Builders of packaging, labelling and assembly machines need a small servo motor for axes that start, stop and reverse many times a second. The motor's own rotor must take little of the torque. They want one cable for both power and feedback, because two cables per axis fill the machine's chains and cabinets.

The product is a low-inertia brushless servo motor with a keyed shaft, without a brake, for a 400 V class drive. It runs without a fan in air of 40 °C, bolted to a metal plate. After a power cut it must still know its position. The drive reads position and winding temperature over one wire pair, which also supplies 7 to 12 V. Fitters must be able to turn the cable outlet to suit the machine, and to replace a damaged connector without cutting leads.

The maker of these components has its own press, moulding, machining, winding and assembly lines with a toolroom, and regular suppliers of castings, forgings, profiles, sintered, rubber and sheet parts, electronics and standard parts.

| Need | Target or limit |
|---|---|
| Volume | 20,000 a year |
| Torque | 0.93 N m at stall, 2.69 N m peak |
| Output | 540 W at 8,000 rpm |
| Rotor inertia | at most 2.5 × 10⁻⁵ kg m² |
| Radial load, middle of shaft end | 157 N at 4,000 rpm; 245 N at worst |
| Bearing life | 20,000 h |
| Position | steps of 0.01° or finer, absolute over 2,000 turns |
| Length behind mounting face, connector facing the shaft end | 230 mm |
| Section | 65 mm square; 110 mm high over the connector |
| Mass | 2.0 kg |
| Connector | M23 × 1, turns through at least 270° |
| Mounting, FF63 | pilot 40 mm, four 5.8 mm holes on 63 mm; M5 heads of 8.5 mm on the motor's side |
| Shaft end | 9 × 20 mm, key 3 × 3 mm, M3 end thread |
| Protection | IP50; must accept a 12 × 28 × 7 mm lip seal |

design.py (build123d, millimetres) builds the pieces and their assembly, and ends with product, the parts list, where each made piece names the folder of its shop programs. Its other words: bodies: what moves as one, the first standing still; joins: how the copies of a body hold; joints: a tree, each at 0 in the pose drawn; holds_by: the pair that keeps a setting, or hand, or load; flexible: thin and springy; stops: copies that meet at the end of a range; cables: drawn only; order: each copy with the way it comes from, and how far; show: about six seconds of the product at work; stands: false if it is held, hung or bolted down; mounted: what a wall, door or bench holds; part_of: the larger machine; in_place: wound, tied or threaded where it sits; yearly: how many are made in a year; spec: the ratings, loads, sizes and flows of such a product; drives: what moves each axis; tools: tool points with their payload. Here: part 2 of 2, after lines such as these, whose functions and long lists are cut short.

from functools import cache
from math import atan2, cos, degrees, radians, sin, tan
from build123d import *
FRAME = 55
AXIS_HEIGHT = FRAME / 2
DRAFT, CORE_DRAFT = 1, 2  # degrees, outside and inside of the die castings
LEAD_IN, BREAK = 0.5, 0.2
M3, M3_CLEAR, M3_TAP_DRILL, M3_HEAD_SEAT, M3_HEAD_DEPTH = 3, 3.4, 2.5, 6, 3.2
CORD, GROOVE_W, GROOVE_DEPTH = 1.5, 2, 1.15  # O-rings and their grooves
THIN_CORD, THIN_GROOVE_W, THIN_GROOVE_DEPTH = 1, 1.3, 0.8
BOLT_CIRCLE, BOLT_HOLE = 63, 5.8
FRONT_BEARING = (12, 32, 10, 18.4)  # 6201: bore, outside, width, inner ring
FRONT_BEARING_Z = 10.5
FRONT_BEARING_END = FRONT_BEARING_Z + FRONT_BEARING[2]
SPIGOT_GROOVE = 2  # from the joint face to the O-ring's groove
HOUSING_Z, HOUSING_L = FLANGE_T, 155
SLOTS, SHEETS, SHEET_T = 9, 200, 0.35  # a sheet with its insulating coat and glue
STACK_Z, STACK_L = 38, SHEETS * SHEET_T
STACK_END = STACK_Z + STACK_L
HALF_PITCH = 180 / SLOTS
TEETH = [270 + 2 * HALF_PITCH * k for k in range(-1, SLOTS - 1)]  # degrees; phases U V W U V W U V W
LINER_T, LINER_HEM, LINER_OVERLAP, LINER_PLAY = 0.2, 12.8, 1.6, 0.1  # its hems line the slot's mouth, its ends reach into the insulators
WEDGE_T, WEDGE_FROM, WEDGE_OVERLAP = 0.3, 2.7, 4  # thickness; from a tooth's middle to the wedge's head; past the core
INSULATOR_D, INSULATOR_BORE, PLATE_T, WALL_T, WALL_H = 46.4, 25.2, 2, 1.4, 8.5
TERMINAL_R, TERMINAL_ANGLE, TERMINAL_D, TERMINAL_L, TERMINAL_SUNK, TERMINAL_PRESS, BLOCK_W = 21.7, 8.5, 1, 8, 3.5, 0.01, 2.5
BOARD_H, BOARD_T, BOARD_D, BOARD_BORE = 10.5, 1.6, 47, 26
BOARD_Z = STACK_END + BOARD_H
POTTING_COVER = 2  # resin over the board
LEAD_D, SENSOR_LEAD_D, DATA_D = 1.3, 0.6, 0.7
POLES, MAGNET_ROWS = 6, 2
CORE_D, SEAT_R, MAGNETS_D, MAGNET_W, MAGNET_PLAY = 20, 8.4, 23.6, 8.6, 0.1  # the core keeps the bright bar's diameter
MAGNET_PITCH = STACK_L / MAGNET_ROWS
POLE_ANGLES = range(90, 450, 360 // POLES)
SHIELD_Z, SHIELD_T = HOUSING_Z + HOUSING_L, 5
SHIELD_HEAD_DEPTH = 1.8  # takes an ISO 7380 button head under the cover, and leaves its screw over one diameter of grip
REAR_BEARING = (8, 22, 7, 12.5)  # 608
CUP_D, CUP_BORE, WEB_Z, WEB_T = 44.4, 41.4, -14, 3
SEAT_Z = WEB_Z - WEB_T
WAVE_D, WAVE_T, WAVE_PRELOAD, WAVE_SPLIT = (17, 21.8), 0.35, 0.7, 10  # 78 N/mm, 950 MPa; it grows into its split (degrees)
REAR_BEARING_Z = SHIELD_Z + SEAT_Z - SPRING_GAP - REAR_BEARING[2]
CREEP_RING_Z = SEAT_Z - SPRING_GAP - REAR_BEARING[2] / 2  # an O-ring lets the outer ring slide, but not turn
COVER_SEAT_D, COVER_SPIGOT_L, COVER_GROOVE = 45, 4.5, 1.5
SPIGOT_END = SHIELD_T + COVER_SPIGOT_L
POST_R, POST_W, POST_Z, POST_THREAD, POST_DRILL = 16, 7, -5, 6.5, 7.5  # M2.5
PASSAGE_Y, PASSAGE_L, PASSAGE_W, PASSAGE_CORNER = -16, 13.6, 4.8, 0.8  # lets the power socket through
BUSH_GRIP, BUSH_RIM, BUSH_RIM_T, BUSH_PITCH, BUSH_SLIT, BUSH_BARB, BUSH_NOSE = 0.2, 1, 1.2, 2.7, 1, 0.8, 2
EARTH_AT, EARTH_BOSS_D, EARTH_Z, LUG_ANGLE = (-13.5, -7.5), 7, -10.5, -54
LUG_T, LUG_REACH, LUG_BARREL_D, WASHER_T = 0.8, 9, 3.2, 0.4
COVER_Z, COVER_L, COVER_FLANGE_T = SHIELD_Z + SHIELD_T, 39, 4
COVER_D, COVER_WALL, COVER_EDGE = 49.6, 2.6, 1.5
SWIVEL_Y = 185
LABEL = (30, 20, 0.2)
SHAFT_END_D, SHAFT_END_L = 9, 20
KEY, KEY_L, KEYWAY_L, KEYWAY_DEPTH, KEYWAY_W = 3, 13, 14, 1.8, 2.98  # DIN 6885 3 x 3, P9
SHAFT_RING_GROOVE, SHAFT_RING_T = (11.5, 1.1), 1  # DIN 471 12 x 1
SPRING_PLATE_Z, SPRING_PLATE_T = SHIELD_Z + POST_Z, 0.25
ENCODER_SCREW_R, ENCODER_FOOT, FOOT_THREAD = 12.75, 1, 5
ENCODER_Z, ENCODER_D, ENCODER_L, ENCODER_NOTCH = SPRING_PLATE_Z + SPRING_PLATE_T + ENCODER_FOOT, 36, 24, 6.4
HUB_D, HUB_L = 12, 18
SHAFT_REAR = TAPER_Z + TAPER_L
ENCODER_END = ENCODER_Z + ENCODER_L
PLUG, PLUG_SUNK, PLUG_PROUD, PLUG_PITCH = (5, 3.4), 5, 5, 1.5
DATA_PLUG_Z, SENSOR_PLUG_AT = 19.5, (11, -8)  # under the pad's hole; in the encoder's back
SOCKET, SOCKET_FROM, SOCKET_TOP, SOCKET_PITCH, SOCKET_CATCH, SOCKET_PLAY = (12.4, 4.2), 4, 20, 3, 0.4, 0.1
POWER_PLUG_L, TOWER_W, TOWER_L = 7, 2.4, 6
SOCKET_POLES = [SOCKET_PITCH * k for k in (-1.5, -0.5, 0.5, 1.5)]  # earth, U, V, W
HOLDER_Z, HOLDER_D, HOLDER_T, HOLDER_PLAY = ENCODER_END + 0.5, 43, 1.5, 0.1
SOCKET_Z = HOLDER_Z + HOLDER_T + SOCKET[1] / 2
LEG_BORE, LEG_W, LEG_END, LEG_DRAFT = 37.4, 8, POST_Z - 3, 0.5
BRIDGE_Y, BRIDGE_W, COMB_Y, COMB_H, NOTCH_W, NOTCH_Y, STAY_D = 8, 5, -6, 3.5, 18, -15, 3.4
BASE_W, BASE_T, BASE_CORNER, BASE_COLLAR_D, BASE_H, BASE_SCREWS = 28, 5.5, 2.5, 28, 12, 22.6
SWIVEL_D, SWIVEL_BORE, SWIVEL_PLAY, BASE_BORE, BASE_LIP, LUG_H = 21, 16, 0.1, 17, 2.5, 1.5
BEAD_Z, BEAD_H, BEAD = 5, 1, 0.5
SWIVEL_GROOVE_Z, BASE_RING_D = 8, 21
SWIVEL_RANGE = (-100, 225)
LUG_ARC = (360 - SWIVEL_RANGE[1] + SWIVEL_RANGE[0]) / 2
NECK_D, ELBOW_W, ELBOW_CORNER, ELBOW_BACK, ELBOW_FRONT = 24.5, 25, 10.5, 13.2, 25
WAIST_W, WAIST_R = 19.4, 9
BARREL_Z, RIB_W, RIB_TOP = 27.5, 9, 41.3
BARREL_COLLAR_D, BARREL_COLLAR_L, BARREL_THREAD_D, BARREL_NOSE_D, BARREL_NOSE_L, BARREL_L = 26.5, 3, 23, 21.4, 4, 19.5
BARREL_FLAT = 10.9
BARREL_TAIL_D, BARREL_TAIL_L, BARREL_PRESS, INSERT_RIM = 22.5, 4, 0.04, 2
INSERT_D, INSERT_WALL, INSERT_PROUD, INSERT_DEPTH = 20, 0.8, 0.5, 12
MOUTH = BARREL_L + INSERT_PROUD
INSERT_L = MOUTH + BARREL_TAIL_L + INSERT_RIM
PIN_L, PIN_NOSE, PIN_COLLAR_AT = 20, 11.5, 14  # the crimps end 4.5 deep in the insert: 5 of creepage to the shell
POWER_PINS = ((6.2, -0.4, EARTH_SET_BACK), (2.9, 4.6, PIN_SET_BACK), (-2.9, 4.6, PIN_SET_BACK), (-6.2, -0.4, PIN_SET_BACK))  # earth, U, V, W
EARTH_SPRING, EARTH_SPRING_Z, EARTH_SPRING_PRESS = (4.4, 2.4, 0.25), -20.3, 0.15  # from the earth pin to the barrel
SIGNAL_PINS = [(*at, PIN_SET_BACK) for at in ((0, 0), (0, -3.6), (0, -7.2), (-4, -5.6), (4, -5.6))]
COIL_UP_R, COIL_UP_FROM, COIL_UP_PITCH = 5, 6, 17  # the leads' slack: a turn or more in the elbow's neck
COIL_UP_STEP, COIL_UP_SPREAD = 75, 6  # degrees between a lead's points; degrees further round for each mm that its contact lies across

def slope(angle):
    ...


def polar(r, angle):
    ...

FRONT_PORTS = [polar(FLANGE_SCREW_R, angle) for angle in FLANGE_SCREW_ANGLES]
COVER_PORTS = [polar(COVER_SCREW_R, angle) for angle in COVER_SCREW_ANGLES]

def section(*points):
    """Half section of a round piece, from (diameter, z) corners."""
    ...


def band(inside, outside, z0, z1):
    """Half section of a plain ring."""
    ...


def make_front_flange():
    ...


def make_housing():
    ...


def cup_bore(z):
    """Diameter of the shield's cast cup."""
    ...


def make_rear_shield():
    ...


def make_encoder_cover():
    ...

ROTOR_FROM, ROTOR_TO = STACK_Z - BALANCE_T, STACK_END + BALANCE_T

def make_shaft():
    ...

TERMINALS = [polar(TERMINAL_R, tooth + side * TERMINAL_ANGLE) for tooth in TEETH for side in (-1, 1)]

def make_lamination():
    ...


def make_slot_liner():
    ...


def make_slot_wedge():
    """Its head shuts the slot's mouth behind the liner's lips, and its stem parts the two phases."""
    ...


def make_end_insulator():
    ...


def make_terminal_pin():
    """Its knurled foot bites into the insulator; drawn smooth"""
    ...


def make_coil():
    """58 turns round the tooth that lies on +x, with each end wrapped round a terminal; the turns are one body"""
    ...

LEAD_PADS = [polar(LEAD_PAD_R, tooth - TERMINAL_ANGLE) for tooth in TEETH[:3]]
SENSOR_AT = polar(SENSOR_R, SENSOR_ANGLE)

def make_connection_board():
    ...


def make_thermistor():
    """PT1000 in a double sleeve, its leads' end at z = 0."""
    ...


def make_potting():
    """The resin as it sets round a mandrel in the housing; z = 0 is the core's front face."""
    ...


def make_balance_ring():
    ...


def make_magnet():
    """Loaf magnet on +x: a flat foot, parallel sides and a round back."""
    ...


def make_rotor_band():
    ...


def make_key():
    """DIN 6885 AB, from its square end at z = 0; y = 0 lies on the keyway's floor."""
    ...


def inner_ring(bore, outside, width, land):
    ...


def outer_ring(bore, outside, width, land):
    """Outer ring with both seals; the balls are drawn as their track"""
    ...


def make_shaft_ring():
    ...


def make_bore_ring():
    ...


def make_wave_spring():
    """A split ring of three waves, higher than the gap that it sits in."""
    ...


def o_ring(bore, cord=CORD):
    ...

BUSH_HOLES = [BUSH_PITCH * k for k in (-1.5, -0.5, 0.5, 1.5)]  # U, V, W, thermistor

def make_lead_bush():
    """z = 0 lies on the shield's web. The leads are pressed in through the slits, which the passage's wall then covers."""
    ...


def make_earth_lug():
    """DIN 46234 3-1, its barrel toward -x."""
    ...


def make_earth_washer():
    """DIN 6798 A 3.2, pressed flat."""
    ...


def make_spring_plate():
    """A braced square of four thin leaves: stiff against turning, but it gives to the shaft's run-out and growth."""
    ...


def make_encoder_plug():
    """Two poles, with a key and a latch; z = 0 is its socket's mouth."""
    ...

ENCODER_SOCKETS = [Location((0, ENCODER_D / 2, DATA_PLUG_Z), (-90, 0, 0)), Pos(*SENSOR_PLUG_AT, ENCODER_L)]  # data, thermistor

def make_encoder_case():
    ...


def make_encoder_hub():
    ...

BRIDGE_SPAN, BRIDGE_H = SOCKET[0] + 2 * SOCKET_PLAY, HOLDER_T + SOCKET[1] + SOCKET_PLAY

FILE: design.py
def bridge_core():
    """The room under the holder's bridge, which the mould forms through a window in the plate."""
    with BuildPart() as core:
        with BuildSketch(Plane.XY.offset(BRIDGE_H)):
            with Locations((0, BRIDGE_Y + BRIDGE_W / 2)):
                Rectangle(BRIDGE_SPAN, BRIDGE_W + 1)
        extrude(amount=-BRIDGE_H, taper=-LEG_DRAFT)
    return core.part


def make_socket_holder():
    """z = 0 is the plate's front. It is shut in between the shield's spigot and the cover's end wall."""
    shoulder, tip = (SHIELD_Z + z - HOLDER_Z for z in (SPIGOT_END, LEG_END))
    lean, stay = 2 * slope(LEG_DRAFT), COVER_Z + COVER_L - COVER_WALL - HOLDER_Z - HOLDER_T - 2 * HOLDER_PLAY
    with BuildPart() as holder:
        with BuildSketch():
            Circle(HOLDER_D / 2)
            with Locations((0, NOTCH_Y)):
                RectangleRounded(NOTCH_W, NOTCH_W, 2, align=(Align.CENTER, Align.MAX), mode=Mode.SUBTRACT)
            with Locations(SENSOR_PLUG_AT):
                RectangleRounded(PLUG[0] + 2, PLUG[1] + 3, 1, mode=Mode.SUBTRACT)
        extrude(amount=HOLDER_T)
        # Four legs pilot in the shield's cup, stop on its spigot and straddle its posts
        with BuildPart():
            revolve(section((LEG_BORE, 0), (HOLDER_D, 0), (HOLDER_D + shoulder * lean, shoulder), (cup_bore(SPIGOT_END) - 2 * HOLDER_PLAY, shoulder),
                            (cup_bore(LEG_END) - 2 * HOLDER_PLAY, tip), (LEG_BORE - tip * lean, tip)), Axis.Z)
            with BuildSketch():
                with GridLocations(0, POST_W + LEG_W + tip * lean - 2 * HOLDER_PLAY, 1, 2):
                    Rectangle(2 * HOLDER_D, LEG_W)
            extrude(amount=tip, taper=LEG_DRAFT, mode=Mode.INTERSECT)
        # Bridge that the socket snaps into, and a comb that grips its leads
        with BuildSketch(Plane.XY.offset(HOLDER_T)):
            with Locations((0, BRIDGE_Y)):
                Rectangle(BRIDGE_SPAN + 2 * HOLDER_T, BRIDGE_W, align=(Align.CENTER, Align.MIN))
        extrude(amount=BRIDGE_H, taper=LEG_DRAFT)
        add(bridge_core(), mode=Mode.SUBTRACT)
        with BuildSketch(Plane.XY.offset(HOLDER_T)):
            with Locations((0, COMB_Y)):
                with GridLocations(SOCKET_PITCH, 0, len(SOCKET_POLES) + 1, 1):
                    SlotOverall(COMB_H, SOCKET_PITCH - LEAD_D + 0.1, rotation=90)
        extrude(amount=COMB_H, taper=DRAFT)
        # Stays that end just short of the cover's end wall
        with BuildSketch(Plane.XY.offset(HOLDER_T)):
            with PolarLocations(LEG_BORE / 2 - 1, 2):
                Circle(STAY_D / 2)
        extrude(amount=stay, taper=DRAFT)
    return holder.part


@cache
def make_power_plug():
    """A tower for each pole, the first with a cut corner as the key; z = 0 is the socket's mouth."""
    with BuildPart() as plug:
        Box(*SOCKET, POWER_PLUG_L, align=(Align.CENTER, Align.CENTER, Align.MIN))
        with BuildSketch() as towers:
            with Locations(*[(x, 0) for x in SOCKET_POLES]):
                Rectangle(TOWER_W, TOWER_W)
            chamfer(towers.vertices().group_by(Axis.X)[0].sort_by(Axis.Y)[0], TOWER_W / 3)
        extrude(amount=-TOWER_L)
        chamfer(plug.edges().group_by(Axis.Z)[0], 0.3)
        # Latches on the two middle towers
        for x in SOCKET_POLES[1:3]:
            with BuildSketch(Plane.YZ.offset(x)):
                with Locations((TOWER_W / 2, 2 - TOWER_L)):
                    Polygon((0, 0), (SOCKET_CATCH, 1.5), (0, 1.5), align=None)
            extrude(amount=TOWER_W / 4, both=True)
    return plug.part


def make_power_socket():
    """Panel-mount housing with its mouth at z = 0: a stop and a barb on each side take the holder's bridge between them."""
    stop, barb, side = BRIDGE_Y - SOCKET_TOP, BRIDGE_Y + BRIDGE_W - SOCKET_TOP, SOCKET[0] / 2
    with BuildPart() as socket:
        Box(*SOCKET, SOCKET_TOP - SOCKET_FROM, align=(Align.CENTER, Align.CENTER, Align.MAX))
        with BuildSketch(Plane.XZ):
            Polygon((side, barb), (side + SOCKET_CATCH + SOCKET_PLAY, barb), (side, barb + 3), align=None)
            with Locations((side, stop)):
                Rectangle(SOCKET_CATCH + SOCKET_PLAY, 2, align=(Align.MIN, Align.MAX))
            mirror(about=Plane.YZ)
        extrude(amount=SOCKET[1] / 3, both=True)
        add(make_power_plug(), mode=Mode.SUBTRACT)
    return socket.part


def make_rating_label():
    with BuildPart() as label:
        with BuildSketch():
            RectangleRounded(*LABEL[:2], 2)
        extrude(amount=LABEL[2])
    return label.part


def make_connector_base():
    seat, bead = SWIVEL_D + SWIVEL_PLAY, SWIVEL_D + SWIVEL_PLAY + 2 * BEAD
    with BuildPart() as base:
        with BuildSketch():
            RectangleRounded(BASE_W, BASE_W, BASE_CORNER)
        extrude(amount=BASE_T)
        revolve(section((0, BASE_T), (BASE_COLLAR_D - 0.2, BASE_T), (BASE_COLLAR_D - 0.2, BASE_H - 1.5), (NECK_D + 0.5, BASE_H), (0, BASE_H)), Axis.Z)
        with Locations(Plane.XY.offset(BASE_H)):
            with GridLocations(BASE_SCREWS, BASE_SCREWS, 2, 2):
                CounterBoreHole(M3_CLEAR / 2, M3_HEAD_SEAT / 2 + 0.3, BASE_H - BASE_T)
        revolve(section((0, 0), (BASE_BORE + 2 * LEAD_IN, 0), (BASE_BORE, LEAD_IN), (BASE_BORE, BASE_LIP), (seat, BASE_LIP), (seat, BEAD_Z - 0.05), (bead, BEAD_Z - 0.05), (bead, BEAD_Z + BEAD_H + 0.05),
                        (seat, BEAD_Z + BEAD_H + 0.05), (seat, BASE_H), (0, BASE_H)), Axis.Z, mode=Mode.SUBTRACT)
        revolve(band(BASE_RING_D, BASE_RING_D + 2 * GROOVE_W, 0, GROOVE_DEPTH), Axis.Z, mode=Mode.SUBTRACT)
        # Stop of the swivel
        revolve(band(BASE_BORE, seat, BASE_LIP, BASE_LIP + LUG_H).rotate(Axis.Z, SWIVEL_RANGE[1] + LUG_ARC), Axis.Z, LUG_ARC)
    return base.part


def make_connector_elbow():
    foot, floor = BASE_LIP + LUG_H + 0.1, SWIVEL_D + SWIVEL_PLAY - 2 * GROOVE_DEPTH
    with BuildPart() as elbow:
        # Body: a heavily rounded square at the back, round toward the barrel
        for out, corner in ((-ELBOW_BACK, ELBOW_CORNER), (-ELBOW_BACK / 4, ELBOW_CORNER), (SWIVEL_BORE / 2, ELBOW_W / 2 - 0.05), (ELBOW_FRONT, ELBOW_W / 2 - 0.05)):
            with BuildSketch(Plane.XZ.offset(out)):
                with Locations((0, BARREL_Z)):
                    RectangleRounded(ELBOW_W, ELBOW_W, corner)
        loft(ruled=True)
        with BuildSketch(Plane.XZ.offset(-ELBOW_BACK)):
            with Locations((0, RIB_TOP)):
                RectangleRounded(RIB_W, RIB_W, 1, align=(Align.CENTER, Align.MAX))
        extrude(amount=ELBOW_BACK + ELBOW_FRONT)
        # Waist that lets a driver down to the front screws
        with BuildSketch():
            with Locations((0, -BASE_SCREWS / 2)):
                with GridLocations(WAIST_W + 2 * WAIST_R, 0, 2, 1):
                    Circle(WAIST_R)
        extrude(amount=RIB_TOP, mode=Mode.SUBTRACT)
        # Rounded back
        with BuildSketch():
            Circle(ELBOW_BACK)
            Rectangle(2 * ELBOW_BACK, ELBOW_FRONT, align=(Align.CENTER, Align.MAX))
        extrude(amount=RIB_TOP, mode=Mode.INTERSECT)
        # Neck, and its spigot with bead and O-ring groove
        revolve(section((0, foot), (SWIVEL_D, foot), (SWIVEL_D, BEAD_Z), (SWIVEL_D + 2 * BEAD, BEAD_Z + BEAD), (SWIVEL_D + 2 * BEAD, BEAD_Z + BEAD_H), (SWIVEL_D, BEAD_Z + BEAD_H),
                        (SWIVEL_D, SWIVEL_GROOVE_Z), (floor, SWIVEL_GROOVE_Z), (floor, SWIVEL_GROOVE_Z + GROOVE_W), (SWIVEL_D, SWIVEL_GROOVE_Z + GROOVE_W),
                        (SWIVEL_D, BASE_H + 0.05), (NECK_D - 0.2, BASE_H + 0.05), (NECK_D - 0.2, BARREL_Z), (0, BARREL_Z)), Axis.Z)
        revolve(band(BASE_BORE, SWIVEL_D, BASE_LIP + 0.1, foot), Axis.Z, LUG_ARC)
        # Room for the leads
        revolve(band(0, SWIVEL_BORE, 0, BARREL_Z), Axis.Z, mode=Mode.SUBTRACT)
        for d, depth in ((SWIVEL_BORE + 0.6, ELBOW_FRONT + SWIVEL_BORE / 2 + 0.5), (BARREL_TAIL_D, BARREL_TAIL_L + INSERT_RIM)):
            with BuildSketch(Plane.XZ.offset(ELBOW_FRONT)):
                with Locations((0, BARREL_Z)):
                    Circle(d / 2)
            extrude(amount=-depth, mode=Mode.SUBTRACT)
    return elbow.part


def make_connector_barrel():
    thread_from, thread_to = BARREL_COLLAR_L + GROOVE_W, BARREL_L - BARREL_NOSE_L
    with BuildPart() as barrel:
        revolve(section((INSERT_D, -BARREL_TAIL_L), (BARREL_TAIL_D + BARREL_PRESS, -BARREL_TAIL_L), (BARREL_TAIL_D + BARREL_PRESS, 0),
                        (BARREL_COLLAR_D - 1, 0), (BARREL_COLLAR_D, 0.5), (BARREL_COLLAR_D, BARREL_COLLAR_L - 0.5), (BARREL_COLLAR_D - 1, BARREL_COLLAR_L),
                        (BARREL_NOSE_D, BARREL_COLLAR_L), (BARREL_NOSE_D, thread_from), (BARREL_THREAD_D, thread_from), (BARREL_THREAD_D, thread_to - 0.8),
                        (BARREL_NOSE_D, thread_to), (BARREL_NOSE_D, BARREL_L - 0.3), (BARREL_NOSE_D - 0.6, BARREL_L), (INSERT_D, BARREL_L)), Axis.Z)
        # Flats that let the quarter-turn plug slide over the thread
        with BuildSketch(Plane.XY.offset(thread_from)):
            with PolarLocations(BARREL_FLAT, 3, 30):
                Rectangle(2, BARREL_NOSE_D, align=(Align.MIN, Align.CENTER))
        extrude(amount=BARREL_L, mode=Mode.SUBTRACT)
    return barrel.part


def make_connector_insert():
    with BuildPart() as insert:
        Cylinder(INSERT_D / 2, INSERT_L, align=(Align.CENTER, Align.CENTER, Align.MAX))
        revolve(band(0, BARREL_TAIL_D, -INSERT_L, INSERT_RIM - INSERT_L), Axis.Z)
        Hole(INSERT_D / 2 - INSERT_WALL, INSERT_DEPTH)
        # Key for the plug
        with BuildSketch():
            with Locations((0, INSERT_D / 2 - INSERT_WALL)):
                Rectangle(2, 1.2)
        extrude(amount=-INSERT_DEPTH)
        for places, pin, d in ((POWER_PINS, make_power_pin(), 3), (SIGNAL_PINS, make_signal_pin(), 2)):
            with Locations(*[(x, y, -back) for x, y, back in places]):
                add(pin, mode=Mode.SUBTRACT)
                # Each crimp lies deep in a well of its own
                with Locations((0, 0, -PIN_L)):
                    Cylinder(d / 2, INSERT_L, align=(Align.CENTER, Align.CENTER, Align.MAX), mode=Mode.SUBTRACT)
        # Pocket for the earth spring
        with Locations((*POWER_PINS[0][:2], EARTH_SPRING_Z)):
            Box(INSERT_D / 2, EARTH_SPRING[1] + 0.1, EARTH_SPRING[0], align=(Align.MIN, Align.CENTER, Align.MIN), mode=Mode.SUBTRACT)
    return insert.part


def make_earth_spring():
    """A folded leaf: its foot lies on the earth pin's crimp, and its tip presses on the barrel's bore."""
    length, width, t = EARTH_SPRING
    foot, tip = POWER_PINS[0][0] + 1.5, INSERT_D / 2 + EARTH_SPRING_PRESS
    with BuildPart() as spring:
        with BuildSketch(Plane.XZ):
            with BuildLine():
                FilletPolyline((foot + t / 2, length), (foot + t / 2, t / 2), (foot + 5 * t, t / 2), (tip - t / 2, length - 0.5), radius=2 * t)
            trace(line_width=t)
        extrude(amount=width / 2, both=True)
    return spring.part


def contact_pin(d):
    """Crimp contact with a latching collar, its tip at z = 0."""
    with BuildPart() as pin:
        revolve(section((0, 0), (d, 0), (d, -PIN_NOSE), (d + 1, -PIN_NOSE), (d + 1, -PIN_L), (0, -PIN_L)), Axis.Z)
        revolve(band(0, d + 1.6, -PIN_COLLAR_AT - 1, -PIN_COLLAR_AT), Axis.Z)
        fillet(pin.edges().group_by(Axis.Z)[-1], 0.4 * d)
    return pin.part


def make_power_pin():
    return contact_pin(2)


def make_signal_pin():
    return contact_pin(1)


def cap_screw(d, length):
    """ISO 4762."""
    head, key = {2: (3.8, 1.5), 2.5: (4.5, 2), 3: (5.5, 2.5)}[d]
    with BuildPart() as screw:
        revolve(section((0, -length), (0.76 * d, -length), (d, 0.12 * d - length), (d, 0), (head, 0), (head, 0.9 * d), (head - 0.2 * d, d), (0, d)), Axis.Z)
        with BuildSketch(Plane.XY.offset(d)):
            RegularPolygon(key / 2, 6, major_radius=False)
        extrude(amount=-0.55 * d, mode=Mode.SUBTRACT)
    return screw.part


def button_screw(length):
    """ISO 7380 M3."""
    head, rim, crown, height, key = 5.7, 0.25, 2.6, 1.65, 2
    with BuildPart() as screw:
        with BuildSketch(Plane.XZ):
            with BuildLine():
                Polyline((crown / 2, height), (0, height), (0, -length), (0.38 * M3, -length), (M3 / 2, 0.12 * M3 - length), (M3 / 2, 0), (head / 2, 0), (head / 2, rim))
                RadiusArc((crown / 2, height), (head / 2, rim), M3)
            make_face()
        revolve(axis=Axis.Z)
        with BuildSketch(Plane.XY.offset(height)):
            RegularPolygon(key / 2, 6, major_radius=False)
        extrude(amount=-0.35 * M3, mode=Mode.SUBTRACT)
    return screw.part


def on_axis(z, x=0, y=0, turn=0, flipped=False):
    """Place in the motor, z behind the flange's face; a flipped piece looks toward the shaft's end."""
    motor = Plane((0, 0, AXIS_HEIGHT), x_dir=(-1, 0, 0), z_dir=(0, 1, 0)).location
    return motor * Location((x, y, z), (0, 0, turn)) * Rot(0, 180 * flipped, 0)


def on_pad(x=0, y=0, z=0):
    return Location((x, SWIVEL_Y + y, FRAME + z))


def on_barrel(out, x=0, y=0):
    """Place on the barrel's axis, out from the elbow's front face."""
    return on_pad(x, -ELBOW_FRONT - out, BARREL_Z + y) * Rot(90, 0, 0)


BASE_PLACES = list(GridLocations(BASE_SCREWS, BASE_SCREWS, 2, 2))
FLANGE_RING, HOUSING_RING, COVER_RING, CREEP_RING, SWIVEL_RING, BARREL_RING = 44, 46, 43, 22, 18, 21  # bores of the O-rings
SOCKET_MOUTH = on_axis(SOCKET_Z, y=SOCKET_TOP) * Rot(-90, 0, 0)

if __name__ == "__main__":
    lamination, liner, insulator, coil = make_lamination(), make_slot_liner(), make_end_insulator(), make_coil()
    wedge, terminal, magnet, balance_ring, plug = make_slot_wedge(), make_terminal_pin(), make_magnet(), make_balance_ring(), make_encoder_plug()
    flange_screw, shield_screw, cover_screw, base_screw = cap_screw(3, 12), button_screw(10), cap_screw(3, 16), cap_screw(3, 10)
    post_screw, foot_screw = cap_screw(2.5, 5), cap_screw(2, 4)
    power_pin, signal_pin = make_power_pin(), make_signal_pin()
    assembly = Compound(children=[
        on_axis(HOUSING_Z) * make_housing(),  # Housing-1
        on_axis(0) * make_front_flange(),  # Front flange-1
        on_axis(SHIELD_Z) * make_rear_shield(),  # Rear shield-1
        on_axis(COVER_Z) * make_encoder_cover(),  # Encoder cover-1
        on_axis(COVER_Z + COVER_L) * make_rating_label(),  # Rating label-1
        on_axis(HOUSING_Z + SPIGOT_GROOVE + GROOVE_W / 2) * o_ring(FLANGE_RING),  # Flange O-ring-1
        on_axis(SHIELD_Z - SPIGOT_GROOVE - GROOVE_W / 2) * o_ring(HOUSING_RING),  # Housing O-ring-1
        on_axis(COVER_Z + COVER_GROOVE + THIN_GROOVE_W / 2) * o_ring(COVER_RING, THIN_CORD),  # Cover O-ring-1
        *[on_axis(M3_HEAD_DEPTH, *at, flipped=True) * flange_screw for at in FRONT_PORTS],  # Flange screw
        *[on_axis(COVER_Z - SHIELD_HEAD_DEPTH, *at) * shield_screw for at in FRONT_PORTS],  # Shield screw
        *[on_axis(COVER_Z + COVER_FLANGE_T, *at) * cover_screw for at in COVER_PORTS],  # Cover screw
        *[on_axis(STACK_Z + k * SHEET_T) * lamination for k in range(SHEETS)],  # Lamination
        *[on_axis(STACK_Z - LINER_OVERLAP, turn=tooth + HALF_PITCH) * liner for tooth in TEETH],  # Slot liner
        on_axis(STACK_Z, flipped=True) * insulator,  # End insulator-1
        on_axis(STACK_END) * insulator,  # End insulator-2
        *[on_axis(STACK_Z, turn=tooth) * coil for tooth in TEETH],  # Coil
        *[on_axis(STACK_Z - WEDGE_OVERLAP, turn=tooth + HALF_PITCH) * wedge for tooth in TEETH],  # Slot wedge
        *[on_axis(STACK_END + WALL_H - TERMINAL_SUNK, *at) * terminal for at in TERMINALS],  # Terminal pin
        on_axis(BOARD_Z) * make_connection_board(),  # Connection board-1
        on_axis(BOARD_Z, *SENSOR_AT) * make_thermistor(),  # Thermistor-1
        on_axis(STACK_Z) * make_potting(),  # Potting-1
        on_axis(0) * make_shaft(),  # Shaft-1
        on_axis(KEYWAY_L + KEY / 2 - KEY_L - SHAFT_END_L, y=KEYWAY_DEPTH - SHAFT_END_D / 2) * make_key(),  # Key-1
        *[on_axis(z) * balance_ring for z in (ROTOR_FROM, STACK_END)],  # Balance ring
        *[on_axis(STACK_Z + row * MAGNET_PITCH + MAGNET_PLAY / 2, turn=pole) * magnet for row in range(MAGNET_ROWS) for pole in POLE_ANGLES],  # Magnet
        on_axis(STACK_Z) * make_rotor_band(),  # Rotor band-1
        on_axis(FRONT_BEARING_Z) * inner_ring(*FRONT_BEARING),  # Front bearing inner-1
        on_axis(FRONT_BEARING_Z) * outer_ring(*FRONT_BEARING),  # Front bearing outer-1
        on_axis(REAR_BEARING_Z) * inner_ring(*REAR_BEARING),  # Rear bearing inner-1
        on_axis(REAR_BEARING_Z) * outer_ring(*REAR_BEARING),  # Rear bearing outer-1
        on_axis(FRONT_BEARING_Z - SHAFT_RING_T) * make_shaft_ring(),  # Shaft ring-1
        on_axis(FRONT_BEARING_END) * make_bore_ring(),  # Bore ring-1
        on_axis(REAR_BEARING_Z + REAR_BEARING[2] - WAVE_PRELOAD / 2) * make_wave_spring(),  # Wave spring-1
        on_axis(SHIELD_Z + CREEP_RING_Z) * o_ring(CREEP_RING, THIN_CORD),  # Creep O-ring-1
        on_axis(SHIELD_Z + WEB_Z, y=PASSAGE_Y) * make_lead_bush(),  # Lead bush-1
        on_axis(SHIELD_Z + EARTH_Z, *EARTH_AT, turn=LUG_ANGLE + 180) * make_earth_lug(),  # Earth lug-1
        on_axis(SHIELD_Z + EARTH_Z + LUG_T, *EARTH_AT) * make_earth_washer(),  # Earth washer-1
        on_axis(SHIELD_Z + EARTH_Z + LUG_T + WASHER_T, *EARTH_AT) * cap_screw(3, 6),  # Earth screw-1
        on_axis(ENCODER_Z) * make_encoder_case(),  # Encoder case-1
        on_axis(ENCODER_Z) * make_encoder_hub(),  # Encoder hub-1
        *[on_axis(ENCODER_Z) * socket * plug for socket in ENCODER_SOCKETS],  # Encoder plug
        on_axis(ENCODER_Z + HUB_L) * cap_screw(3, 16),  # Encoder screw-1
        on_axis(SPRING_PLATE_Z) * make_spring_plate(),  # Spring plate-1
        *[on_axis(SPRING_PLATE_Z + SPRING_PLATE_T, side * POST_R) * post_screw for side in (-1, 1)],  # Post screw
        *[on_axis(SPRING_PLATE_Z, y=side * ENCODER_SCREW_R, flipped=True) * foot_screw for side in (-1, 1)],  # Foot screw
        on_axis(HOLDER_Z) * make_socket_holder(),  # Socket holder-1
        SOCKET_MOUTH * make_power_socket(),  # Power socket-1
        SOCKET_MOUTH * make_power_plug(),  # Power plug-1
        on_pad() * make_connector_base(),  # Connector base-1
        on_pad() * make_connector_elbow(),  # Connector elbow-1
        on_barrel(0) * make_connector_barrel(),  # Connector barrel-1
        on_barrel(MOUTH) * make_connector_insert(),  # Connector insert-1
        *[on_barrel(MOUTH - back, x, y) * power_pin for x, y, back in POWER_PINS],  # Power pin
        *[on_barrel(MOUTH - back, x, y) * signal_pin for x, y, back in SIGNAL_PINS],  # Signal pin
        on_barrel(MOUTH + EARTH_SPRING_Z, y=POWER_PINS[0][1]) * make_earth_spring(),  # Earth spring-1
        on_pad(z=GROOVE_DEPTH / 2) * o_ring(BASE_RING_D),  # Base O-ring-1
        on_pad(z=SWIVEL_GROOVE_Z + GROOVE_W / 2) * o_ring(SWIVEL_RING),  # Swivel O-ring-1
        on_barrel(BARREL_COLLAR_L + GROOVE_W / 2) * o_ring(BARREL_RING),  # Barrel O-ring-1
        *[on_pad(z=BASE_T) * at * base_screw for at in BASE_PLACES],  # Connector screw
    ])


def copies(piece, count):
    return [f"{piece}-{k + 1}" for k in range(count)]


def put(names, way, travel):
    return {"put": [names] if isinstance(names, str) else names, "from": way, "travel": travel}


def outward(angle):
    """The radial direction at an angle of the motor's section."""
    x, y = polar(1, angle)
    return [-x, 0, y]


def via(x, y, z, way=(0, 0, 1)):
    """A lead's point and heading inside the frame, in the motor's own coordinates."""
    return ["frame", [-x, z, AXIS_HEIGHT + y], [-way[0], way[2], way[1]]]


def past_encoder(x):
    """Along the gap between the encoder's underside and the shield's cup."""
    y = -((ENCODER_D / 2 + LEAD_D) ** 2 - x**2) ** 0.5
    return [via(x, y, ENCODER_Z), via(x, y, ENCODER_END - 1)]


def from_stator(start, x):
    """From the board through the bush."""
    return [via(*start, BOARD_Z + BOARD_T), via(*start, BOARD_Z + BOARD_T + POTTING_COVER + 1), via(x, PASSAGE_Y, SHIELD_Z + SEAT_Z - BUSH_NOSE),
            via(x, PASSAGE_Y, SHIELD_Z + WEB_Z + BUSH_RIM_T)]


def to_socket(x):
    """Up behind the holder, through its comb and into the power socket."""
    return [via(x, y, SOCKET_Z, (0, 1, 0)) for y in (NOTCH_Y + 1, SOCKET_FROM)]


def sensor_lead(side):
    """From the thermistor through the bush, past the encoder, and in a loop to the plug in its back."""
    apart, lane, top = side * SENSOR_LEAD_D / 2, SOCKET_POLES[-1] + 2, ENCODER_END + PLUG_PROUD
    return [*from_stator((SENSOR_AT[0] + apart, SENSOR_AT[1]), BUSH_HOLES[3] + apart), *past_encoder(lane + apart), via(lane + 1 + apart, NOTCH_Y - 2, top),
            via(SENSOR_PLUG_AT[0] + side * PLUG_PITCH / 2, SENSOR_PLUG_AT[1], top, (0, 0, -1))]


def pigtail(x, y, top, pin):
    """From a plug's top, x and y off the swivel's axis: round the elbow's neck for slack until it points at its contact, and into the crimp."""
    (across, up, back), rear = pin, SWIVEL_Y - ELBOW_FRONT - MOUTH + INSERT_L
    start, rise, height = degrees(atan2(y, x)), COIL_UP_PITCH / radians(360), FRAME + BARREL_Z + up
    last = 360 + start + COIL_UP_SPREAD * (COIL_UP_R - across)
    points = [["frame", [x, SWIVEL_Y + y, AXIS_HEIGHT + top], UP]]
    for turn in (*range(COIL_UP_STEP, round(last - COIL_UP_STEP / 2), COIL_UP_STEP), last):
        at, way = polar(COIL_UP_R, start - turn), polar(COIL_UP_R, start - turn - 90)
        points.append(["frame" if turn < 180 else "elbow", [at[0], SWIVEL_Y + at[1], FRAME + COIL_UP_FROM + rise * radians(turn)], [*way, rise]])
    return [*points, ["elbow", [across, rear + 1, height], FRONT], ["elbow", [across, rear - INSERT_L + back + PIN_L, height], FRONT]]


FRONT, REAR, UP, DOWN = [0, -1, 0], [0, 1, 0], [0, 0, 1], [0, 0, -1]
LAMINATIONS, LINERS, COILS, MAGNETS = copies("Lamination", SHEETS), copies("Slot liner", SLOTS), copies("Coil", SLOTS), copies("Magnet", POLES * MAGNET_ROWS)
WEDGES, TERMINAL_PINS, INSULATORS, RINGS = copies("Slot wedge", SLOTS), copies("Terminal pin", 2 * SLOTS), copies("End insulator", 2), copies("Balance ring", 2)
ELBOW = ["Connector elbow-1", "Connector barrel-1", "Connector insert-1", *copies("Power pin", 4), *copies("Signal pin", 5), "Earth spring-1", "Swivel O-ring-1", "Barrel O-ring-1"]
CONNECTOR = "M23 rotatable right-angle hybrid receptacle, 9 pins, leading earth bonded to the shell, 630 V 20 A, IP67"
ENCODER = "optical multi-turn absolute encoder 36 mm, 18 bit x 4096 turns, two-wire digital, 7 to 12 V 0.15 A, 115 C"
POWER_COLOURS = "#7fb020 plastic", "brown plastic", "black plastic", "grey plastic"
LUG_WAY = polar(1, LUG_ANGLE)
LUG_MOUTH = (*(at + LUG_REACH * way for at, way in zip(EARTH_AT, LUG_WAY)), SHIELD_Z + EARTH_Z + LUG_BARREL_D / 2 + 0.1)
POWER_STARTS = [[via(*LUG_MOUTH, (*LUG_WAY, 0))], *(from_stator(pad, x) for pad, x in zip(LEAD_PADS, BUSH_HOLES))]
POWER_LANES = [SOCKET_POLES[0] - 1, *SOCKET_POLES[1:]]  # under the encoder

product = {
    "name": "Low-inertia servo motor, frame 63",
    "yearly": 20000,
    "part_of": "automatic machine",
    "stands": False,
    "mounted": ["Front flange-1"],
    "pieces": {
        "Housing": {"folder": "housing", "material": "aluminium 6063-T6", "finish": "black paint"},
        "Front flange": {"folder": "front_flange", "material": "aluminium A380", "finish": "aluminium"},
        "Rear shield": {"folder": "rear_shield", "material": "aluminium A380", "finish": "black paint"},
        "Encoder cover": {"folder": "encoder_cover", "material": "aluminium A380", "finish": "black paint"},
        "Shaft": {"folder": "shaft", "material": "alloy steel 42CrMo4", "finish": "steel"},
        "Balance ring": {"folder": "balance_ring", "material": "brass C360", "finish": "brass"},
        "Lamination": {"folder": "lamination", "material": "electrical steel M270-35A", "finish": "steel"},
        "End insulator": {"folder": "end_insulator", "material": "PPS-GF40", "finish": "#d9d2bc plastic"},
        "Connection board": {"folder": "connection_board", "material": "FR4", "finish": "green plastic"},
        "Spring plate": {"folder": "spring_plate", "material": "stainless spring steel 301", "finish": "stainless steel", "flexible": True},
        "Lead bush": {"folder": "lead_bush", "material": "silicone", "finish": "#b5482f rubber"},
        "Socket holder": {"folder": "socket_holder", "material": "PBT-GF30 V0", "finish": "black plastic"},
        "Coil": {"bought": "enamelled copper winding wire 0.45 mm, grade 2, class H: 58 turns, 1.1 ohm", "material": "copper", "finish": "copper", "grams": 14.5},
        "Slot liner": {"bought": "pre-creased slot liner, aramid paper on polyester film 0.2 mm, class H", "material": "aramid paper", "finish": "white plastic", "grams": 0.4},
        "Slot wedge": {"bought": "T-shaped slot wedge and phase separator, folded aramid paper 0.3 mm, class H", "material": "aramid paper", "finish": "#e8d9a8 plastic", "grams": 0.4},
        "Terminal pin": {"bought": "tinned bobbin terminal pin 1 x 8 with a knurled foot", "material": "phosphor bronze", "finish": "tin", "grams": 0.05},

        "Potting": {"bought": "two-part epoxy potting resin, class H, cast under vacuum", "material": "epoxy", "finish": "clear", "grams": 35},
        "Thermistor": {"bought": "PT1000 winding temperature sensor in a double sleeve for 4 kV, with two PTFE leads", "finish": "blue plastic", "grams": 0.04},
        "Magnet": {"bought": "NdFeB loaf magnet N42SH, nickel plated", "material": "NdFeB", "finish": "nickel", "grams": 7},
        "Rotor band": {"bought": "aramid roving with epoxy, wound on", "material": "aramid", "finish": "#c9a227 plastic", "grams": 1.4, "flexible": True},
        "Key": {"bought": "parallel key DIN 6885 AB 3 x 3 x 13", "material": "steel C45", "finish": "steel", "grams": 0.9},
        # Both bearings are ordered sealed (2RS, FKM lips), with C3 clearance, and filled with polyurea grease for 150 C
        "Front bearing inner": {"bought": "BEARING 6201"},
        "Front bearing outer": {"bought": "BEARING 6201", "finish": "blackened steel"},
        "Rear bearing inner": {"bought": "BEARING 608"},
        "Rear bearing outer": {"bought": "BEARING 608", "finish": "blackened steel"},
        "Shaft ring": {"bought": "retaining ring (circlip) DIN 471 12 x 1", "material": "spring steel", "finish": "blackened steel", "grams": 0.5, "flexible": True},
        "Bore ring": {"bought": "retaining ring (circlip) DIN 472 32 x 1.2", "material": "spring steel", "finish": "blackened steel", "grams": 2.2, "flexible": True},
        "Wave spring": {"bought": "gap-type wave spring 17 x 21.8 x 0.35 for a 22 mm bore, 2.3 free, 55 N at 1.6", "material": "spring steel", "finish": "steel", "grams": 0.4, "flexible": True},
        "Encoder case": {"bought": ENCODER, "finish": "dark grey plastic", "grams": 55,
                         "threads": [{"male": False, "d": 2, "pitch": 0.4, "from": [0, y, -ENCODER_FOOT], "to": [0, y, FOOT_THREAD - ENCODER_FOOT]} for y in (-ENCODER_SCREW_R, ENCODER_SCREW_R)]},
        "Encoder hub": {"bought": ENCODER, "material": "stainless steel 303", "finish": "stainless steel", "grams": 10},
        "Encoder plug": {"bought": "keyed crimp plug, 2 poles, 1.5 mm pitch, 1 A", "finish": "white plastic", "grams": 0.2},
        "Power socket": {"bought": "keyed panel-mount crimp socket, 4 poles, 3 mm pitch, 600 V 8 A, 125 C", "finish": "white plastic", "grams": 1.3},
        "Power plug": {"bought": "keyed latching crimp plug, 4 poles, 3 mm pitch, 600 V 8 A, 125 C", "finish": "white plastic", "grams": 0.9},
        "Earth lug": {"bought": "ring terminal DIN 46234 3-1, tinned", "material": "copper", "finish": "tin", "grams": 0.5},
        "Earth washer": {"bought": "serrated lock washer DIN 6798 A 3.2", "material": "spring steel", "finish": "zinc steel", "grams": 0.05},
        "Rating label": {"bought": "self-adhesive polyester label 30 x 20", "material": "PET", "finish": "light grey plastic", "grams": 0.1},
        "Connector base": {"bought": CONNECTOR, "material": "zinc", "finish": "black paint", "grams": 20},
        "Connector elbow": {"bought": CONNECTOR, "material": "zinc", "finish": "black paint", "grams": 52},
        "Connector barrel": {"bought": CONNECTOR, "material": "brass C360", "finish": "nickel", "grams": 15},
        "Connector insert": {"bought": CONNECTOR, "material": "PBT-GF30 V0", "finish": "#5a1410 plastic", "grams": 5},
        "Power pin": {"bought": CONNECTOR, "material": "brass C360", "finish": "gold", "grams": 1},
        "Signal pin": {"bought": CONNECTOR, "material": "brass C360", "finish": "gold", "grams": 0.4},
        "Earth spring": {"bought": CONNECTOR, "material": "phosphor bronze", "finish": "tin", "grams": 0.05, "flexible": True},
        "Swivel O-ring": {"bought": CONNECTOR, "material": "rubber FKM", "finish": "black rubber", "grams": 0.2},
        "Barrel O-ring": {"bought": CONNECTOR, "material": "rubber FKM", "finish": "#9db8a4 rubber", "grams": 0.2},
        "Base O-ring": {"bought": f"ORING {BASE_RING_D}x{CORD}", "material": "rubber FKM"},
        "Flange O-ring": {"bought": f"ORING {FLANGE_RING}x{CORD}", "material": "rubber FKM"},
        "Housing O-ring": {"bought": f"ORING {HOUSING_RING}x{CORD}", "material": "rubber FKM"},
        "Cover O-ring": {"bought": f"ORING {COVER_RING}x{THIN_CORD}", "material": "rubber FKM"},
        "Creep O-ring": {"bought": f"ORING {CREEP_RING}x{THIN_CORD}", "material": "rubber FKM"},
        # Every screw but the earth screw has a locking patch, DIN 267-28
        "Flange screw": {"bought": "ISO4762 M3x12", "finish": "zinc steel"},
        "Shield screw": {"bought": "ISO7380 M3x10", "finish": "zinc steel"},
        "Cover screw": {"bought": "ISO4762 M3x16", "finish": "zinc steel"},
        "Connector screw": {"bought": "ISO4762 M3x10", "finish": "zinc steel"},
        "Earth screw": {"bought": "ISO4762 M3x6", "finish": "zinc steel"},
        "Encoder screw": {"bought": "ISO4762 M3x16", "finish": "zinc steel"},
        "Post screw": {"bought": "ISO4762 M2.5x5", "finish": "zinc steel"},
        "Foot screw": {"bought": "ISO4762 M2x4", "finish": "zinc steel"},
    },
    "bodies": {
        "frame": ["Housing-1"],
        "rotor": ["Shaft-1", "Key-1", *RINGS, *MAGNETS, "Rotor band-1", "Front bearing inner-1", "Rear bearing inner-1",
                  "Shaft ring-1", "Encoder hub-1", "Encoder screw-1"],
        "elbow": ELBOW,
    },
    "joins": [
        *[[a, b, "glue"] for a, b in zip(LAMINATIONS, LAMINATIONS[1:])],
        *[[sheet, "Housing-1", "press"] for sheet in LAMINATIONS],  # a shrink fit
        *[[coil, other, "tie"] for coil in COILS for other in INSULATORS],
        *[[pin, "End insulator-2", "press"] for pin in TERMINAL_PINS],
        *[[pin, other, "solder"] for k, pin in enumerate(TERMINAL_PINS) for other in (COILS[k // 2], "Connection board-1")],
        *[["Potting-1", other, "glue"] for other in ("Housing-1", "Thermistor-1", "Connection board-1", *INSULATORS, *COILS, *WEDGES)],
        ["Key-1", "Shaft-1", "press"],  # the keyway grips it on its two flanks, not all round
        *[[part, "Shaft-1", "press"] for part in (*RINGS, "Front bearing inner-1", "Rear bearing inner-1")],
        *[[magnet, other, "glue"] for magnet in MAGNETS for other in ("Shaft-1", "Rotor band-1")],
        ["Front bearing outer-1", "Front flange-1", "glue"],  # anaerobic retaining compound for 180 C
        ["Shaft ring-1", "Shaft-1", "snap"],
        ["Bore ring-1", "Front flange-1", "snap"],
        ["Lead bush-1", "Rear shield-1", "snap"],
        *[[plug, "Encoder case-1", "snap"] for plug in copies("Encoder plug", 2)],
        ["Power socket-1", "Socket holder-1", "snap"],
        ["Power plug-1", "Power socket-1", "snap"],
        ["Connector barrel-1", "Connector elbow-1", "press"],
        ["Rating label-1", "Encoder cover-1", "glue"],
    ],
    "joints": [
        {"name": "shaft", "type": "hinge", "on": "frame", "moves": "rotor", "at": [0, 0, AXIS_HEIGHT], "axis": FRONT},
        {"name": "swivel", "type": "hinge", "on": "frame", "moves": "elbow", "at": [0, SWIVEL_Y, FRAME], "axis": UP, "range": list(SWIVEL_RANGE),
         "holds_by": ["Swivel O-ring-1", "Connector base-1"]},
    ],
    "stops": [{"joint": "swivel", "at": end, "between": ["Connector elbow-1", "Connector base-1"]} for end in SWIVEL_RANGE],
    # 174 turns a phase on 0.47 mWb a tooth: 0.52 N m/A, and 250 V between lines at 8000 rpm. The wire takes 64% of a coil's section.
    # Stall loses 43 W in the copper; 0.64 N m at 8000 rpm loses 20 W there and 22 W in the core. On its mounting plate in air of 40 C the
    # winding stays under 100 C, and the drive trips at 125 C, below what board, magnets and insulation bear.
    "drives": [{"joint": "shaft", "by": ["Coil-1", "Magnet-1"], "rated": 0.93, "peak": 2.69, "speed": 8000 * 6, "brake": False}],
    "tools": [{"on": "Shaft-1", "at": [0, -SHAFT_END_L / 2, AXIS_HEIGHT], "payload_kg": 16}],
    # Power: three phases from the servo drive, 400 V class, 1.8 A continuous and 6 A peak, on three 2 mm pins (20 A). Leads of 0.5 mm2 (ETFE, 600 V)
    # run from the pins to the power plug, and from its socket to the board.
    # Earth: the fourth 2 mm pin, which leads the others; by the earth spring to barrel and elbow, and through the same plug to the lug on the rear shield.
    # Encoder: 7 to 12 V, 0.15 A from the drive, on the same twisted pair as its data, from two 1 mm pins to the first encoder plug; drawn untwisted
    # Winding sensor: one pair to the second encoder plug; the encoder reports it. The other three 1 mm pins are free: there is no brake.
    # The fuses and the current limit are the drive's, and the stop circuit is its safe torque off.
    "cables": [
        *[{"d": LEAD_D, "finish": colour, "through": start + past_encoder(lane) + to_socket(x)}
          for colour, start, lane, x in zip(POWER_COLOURS, POWER_STARTS, POWER_LANES, SOCKET_POLES)],
        *[{"d": LEAD_D, "finish": colour, "through": pigtail(-x, SOCKET_Z - SWIVEL_Y, SOCKET_TOP + POWER_PLUG_L, pin)} for colour, x, pin in zip(POWER_COLOURS, SOCKET_POLES, POWER_PINS)],
        *[{"d": DATA_D, "finish": colour, "through": pigtail(side * PLUG_PITCH / 2, ENCODER_Z + DATA_PLUG_Z - SWIVEL_Y, ENCODER_D / 2 + PLUG_PROUD, pin)}
          for colour, side, pin in zip(("white plastic", "#3a6fc4 plastic"), (-1, 1), SIGNAL_PINS)],
        *[{"d": SENSOR_LEAD_D, "finish": "red plastic", "through": sensor_lead(side)} for side in (-1, 1)],
    ],
    "order": [
        {"group": "stator", "steps": [
            {"put": LAMINATIONS[:1]},
            *[put(sheet, REAR, 3) for sheet in LAMINATIONS[1:]],
            put(LINERS, REAR, STACK_L + 5),
            put("End insulator-1", FRONT, 10),
            put("End insulator-2", REAR, 10),
            put(TERMINAL_PINS, REAR, 10),
            {"put": COILS, "in_place": "wound"},
            put(WEDGES, REAR, STACK_L + 20),
            put("Connection board-1", REAR, 10),
        ]},
        {"put": ["Housing-1"]},
        put("@stator", REAR, SHIELD_Z - STACK_Z + 20),  # on an expanding mandrel, into the housing at 180 C: nothing is pressed
        put("Thermistor-1", REAR, 65),
        {"put": ["Potting-1"], "in_place": "poured"},
        {"group": "shield", "steps": [
            {"put": ["Rear shield-1"]},
            put("Housing O-ring-1", FRONT, 30),
            put("Cover O-ring-1", REAR, 15),
            put("Wave spring-1", FRONT, 15),
            put("Creep O-ring-1", FRONT, 10),
        ]},
        put("@shield", REAR, 35),  # the stator's leads, with socket, lug and plug on them, are drawn through its passage
        put(copies("Shield screw", 4), REAR, 25),
        put("Lead bush-1", REAR, 35),
        put("Earth lug-1", REAR, 25),
        put("Earth washer-1", REAR, 25),
        put("Earth screw-1", REAR, 30),
        {"group": "flange", "steps": [
            {"put": ["Front flange-1"]},
            put(["Front bearing inner-1", "Front bearing outer-1"], REAR, 20),
            put("Bore ring-1", REAR, 10),
            put("Flange O-ring-1", REAR, 15),
        ]},
        {"group": "rotor", "steps": [
            {"put": ["Shaft-1"]},
            put("Balance ring-1", FRONT, STACK_Z + SHAFT_END_L + 5),
            put("Balance ring-2", REAR, SHAFT_REAR - STACK_END + 5),
            *[put(magnet, outward(POLE_ANGLES[k % POLES]), 15) for k, magnet in enumerate(MAGNETS)],
            {"put": ["Rotor band-1"], "in_place": "wound"},
            put("@flange", FRONT, 50),
            put("Shaft ring-1", FRONT, 35),
            put(["Rear bearing inner-1", "Rear bearing outer-1"], REAR, 50),
        ]},
        put("@rotor", FRONT, SHAFT_REAR),  # held between centres, the rear one on a bar through the shield, against the magnets' pull
        put(copies("Flange screw", 4), FRONT, 40),
        {"group": "encoder", "steps": [
            {"put": ["Encoder case-1", "Encoder hub-1"]},
            put("Spring plate-1", FRONT, 10),
            put(copies("Foot screw", 2), FRONT, 10),
        ]},
        put("@encoder", REAR, 25),
        put("Encoder screw-1", REAR, 25),
        put(copies("Post screw", 2), REAR, 35),
        put("Socket holder-1", REAR, 35),
        {"put": ["Power socket-1"], "path": [[0, 0, BRIDGE_Y - SOCKET_TOP - 0.5], [0, 25, 0]]},
        put("Encoder plug-2", REAR, 25),
        put("Encoder cover-1", REAR, 40),
        put(copies("Cover screw", 4), REAR, 55),
        put("Base O-ring-1", UP, 10),
        # The receptacle is wired on the bench. Its two plugs go in through the pad while it is held above, and part there again for service
        put("Encoder plug-1", UP, 20),
        put("Power plug-1", UP, 20),
        put(["Connector base-1", *ELBOW], UP, 20),
        *[{"put": [screw], "path": [[0, 0, 10.05], [at.position.X, 0, 0]]} for screw, at in zip(copies("Connector screw", 4), BASE_PLACES)],
        put("Key-1", DOWN, 10),
        put("Rating label-1", REAR, 10),
    ],
    "show": [
        {"move": {"swivel": 180}, "seconds": 1},
        {"move": {"swivel": 0}, "seconds": 1},
        {"move": {"shaft": 180}, "seconds": 0.7},
        {"move": {"shaft": -90}, "seconds": 0.8},
        {"move": {"shaft": 1440}, "seconds": 2.5},
    ],
    "spec": {
        "size": [FRAME, SHAFT_END_L + COVER_Z + COVER_L, FRAME + RIB_TOP],
        "grams": 1500,
        "volts": 400, "watts": 540, "ip": 50,
        "mates": [["Front flange-1", f"PCD {BOLT_CIRCLE}"]],
        "loads": [{"on": "Shaft-1", "newtons": 245, "way": DOWN, "at": [0, -SHAFT_END_L / 2, AXIS_HEIGHT]}, {"joint": "shaft", "newton_metres": 2.69}],
    },
}
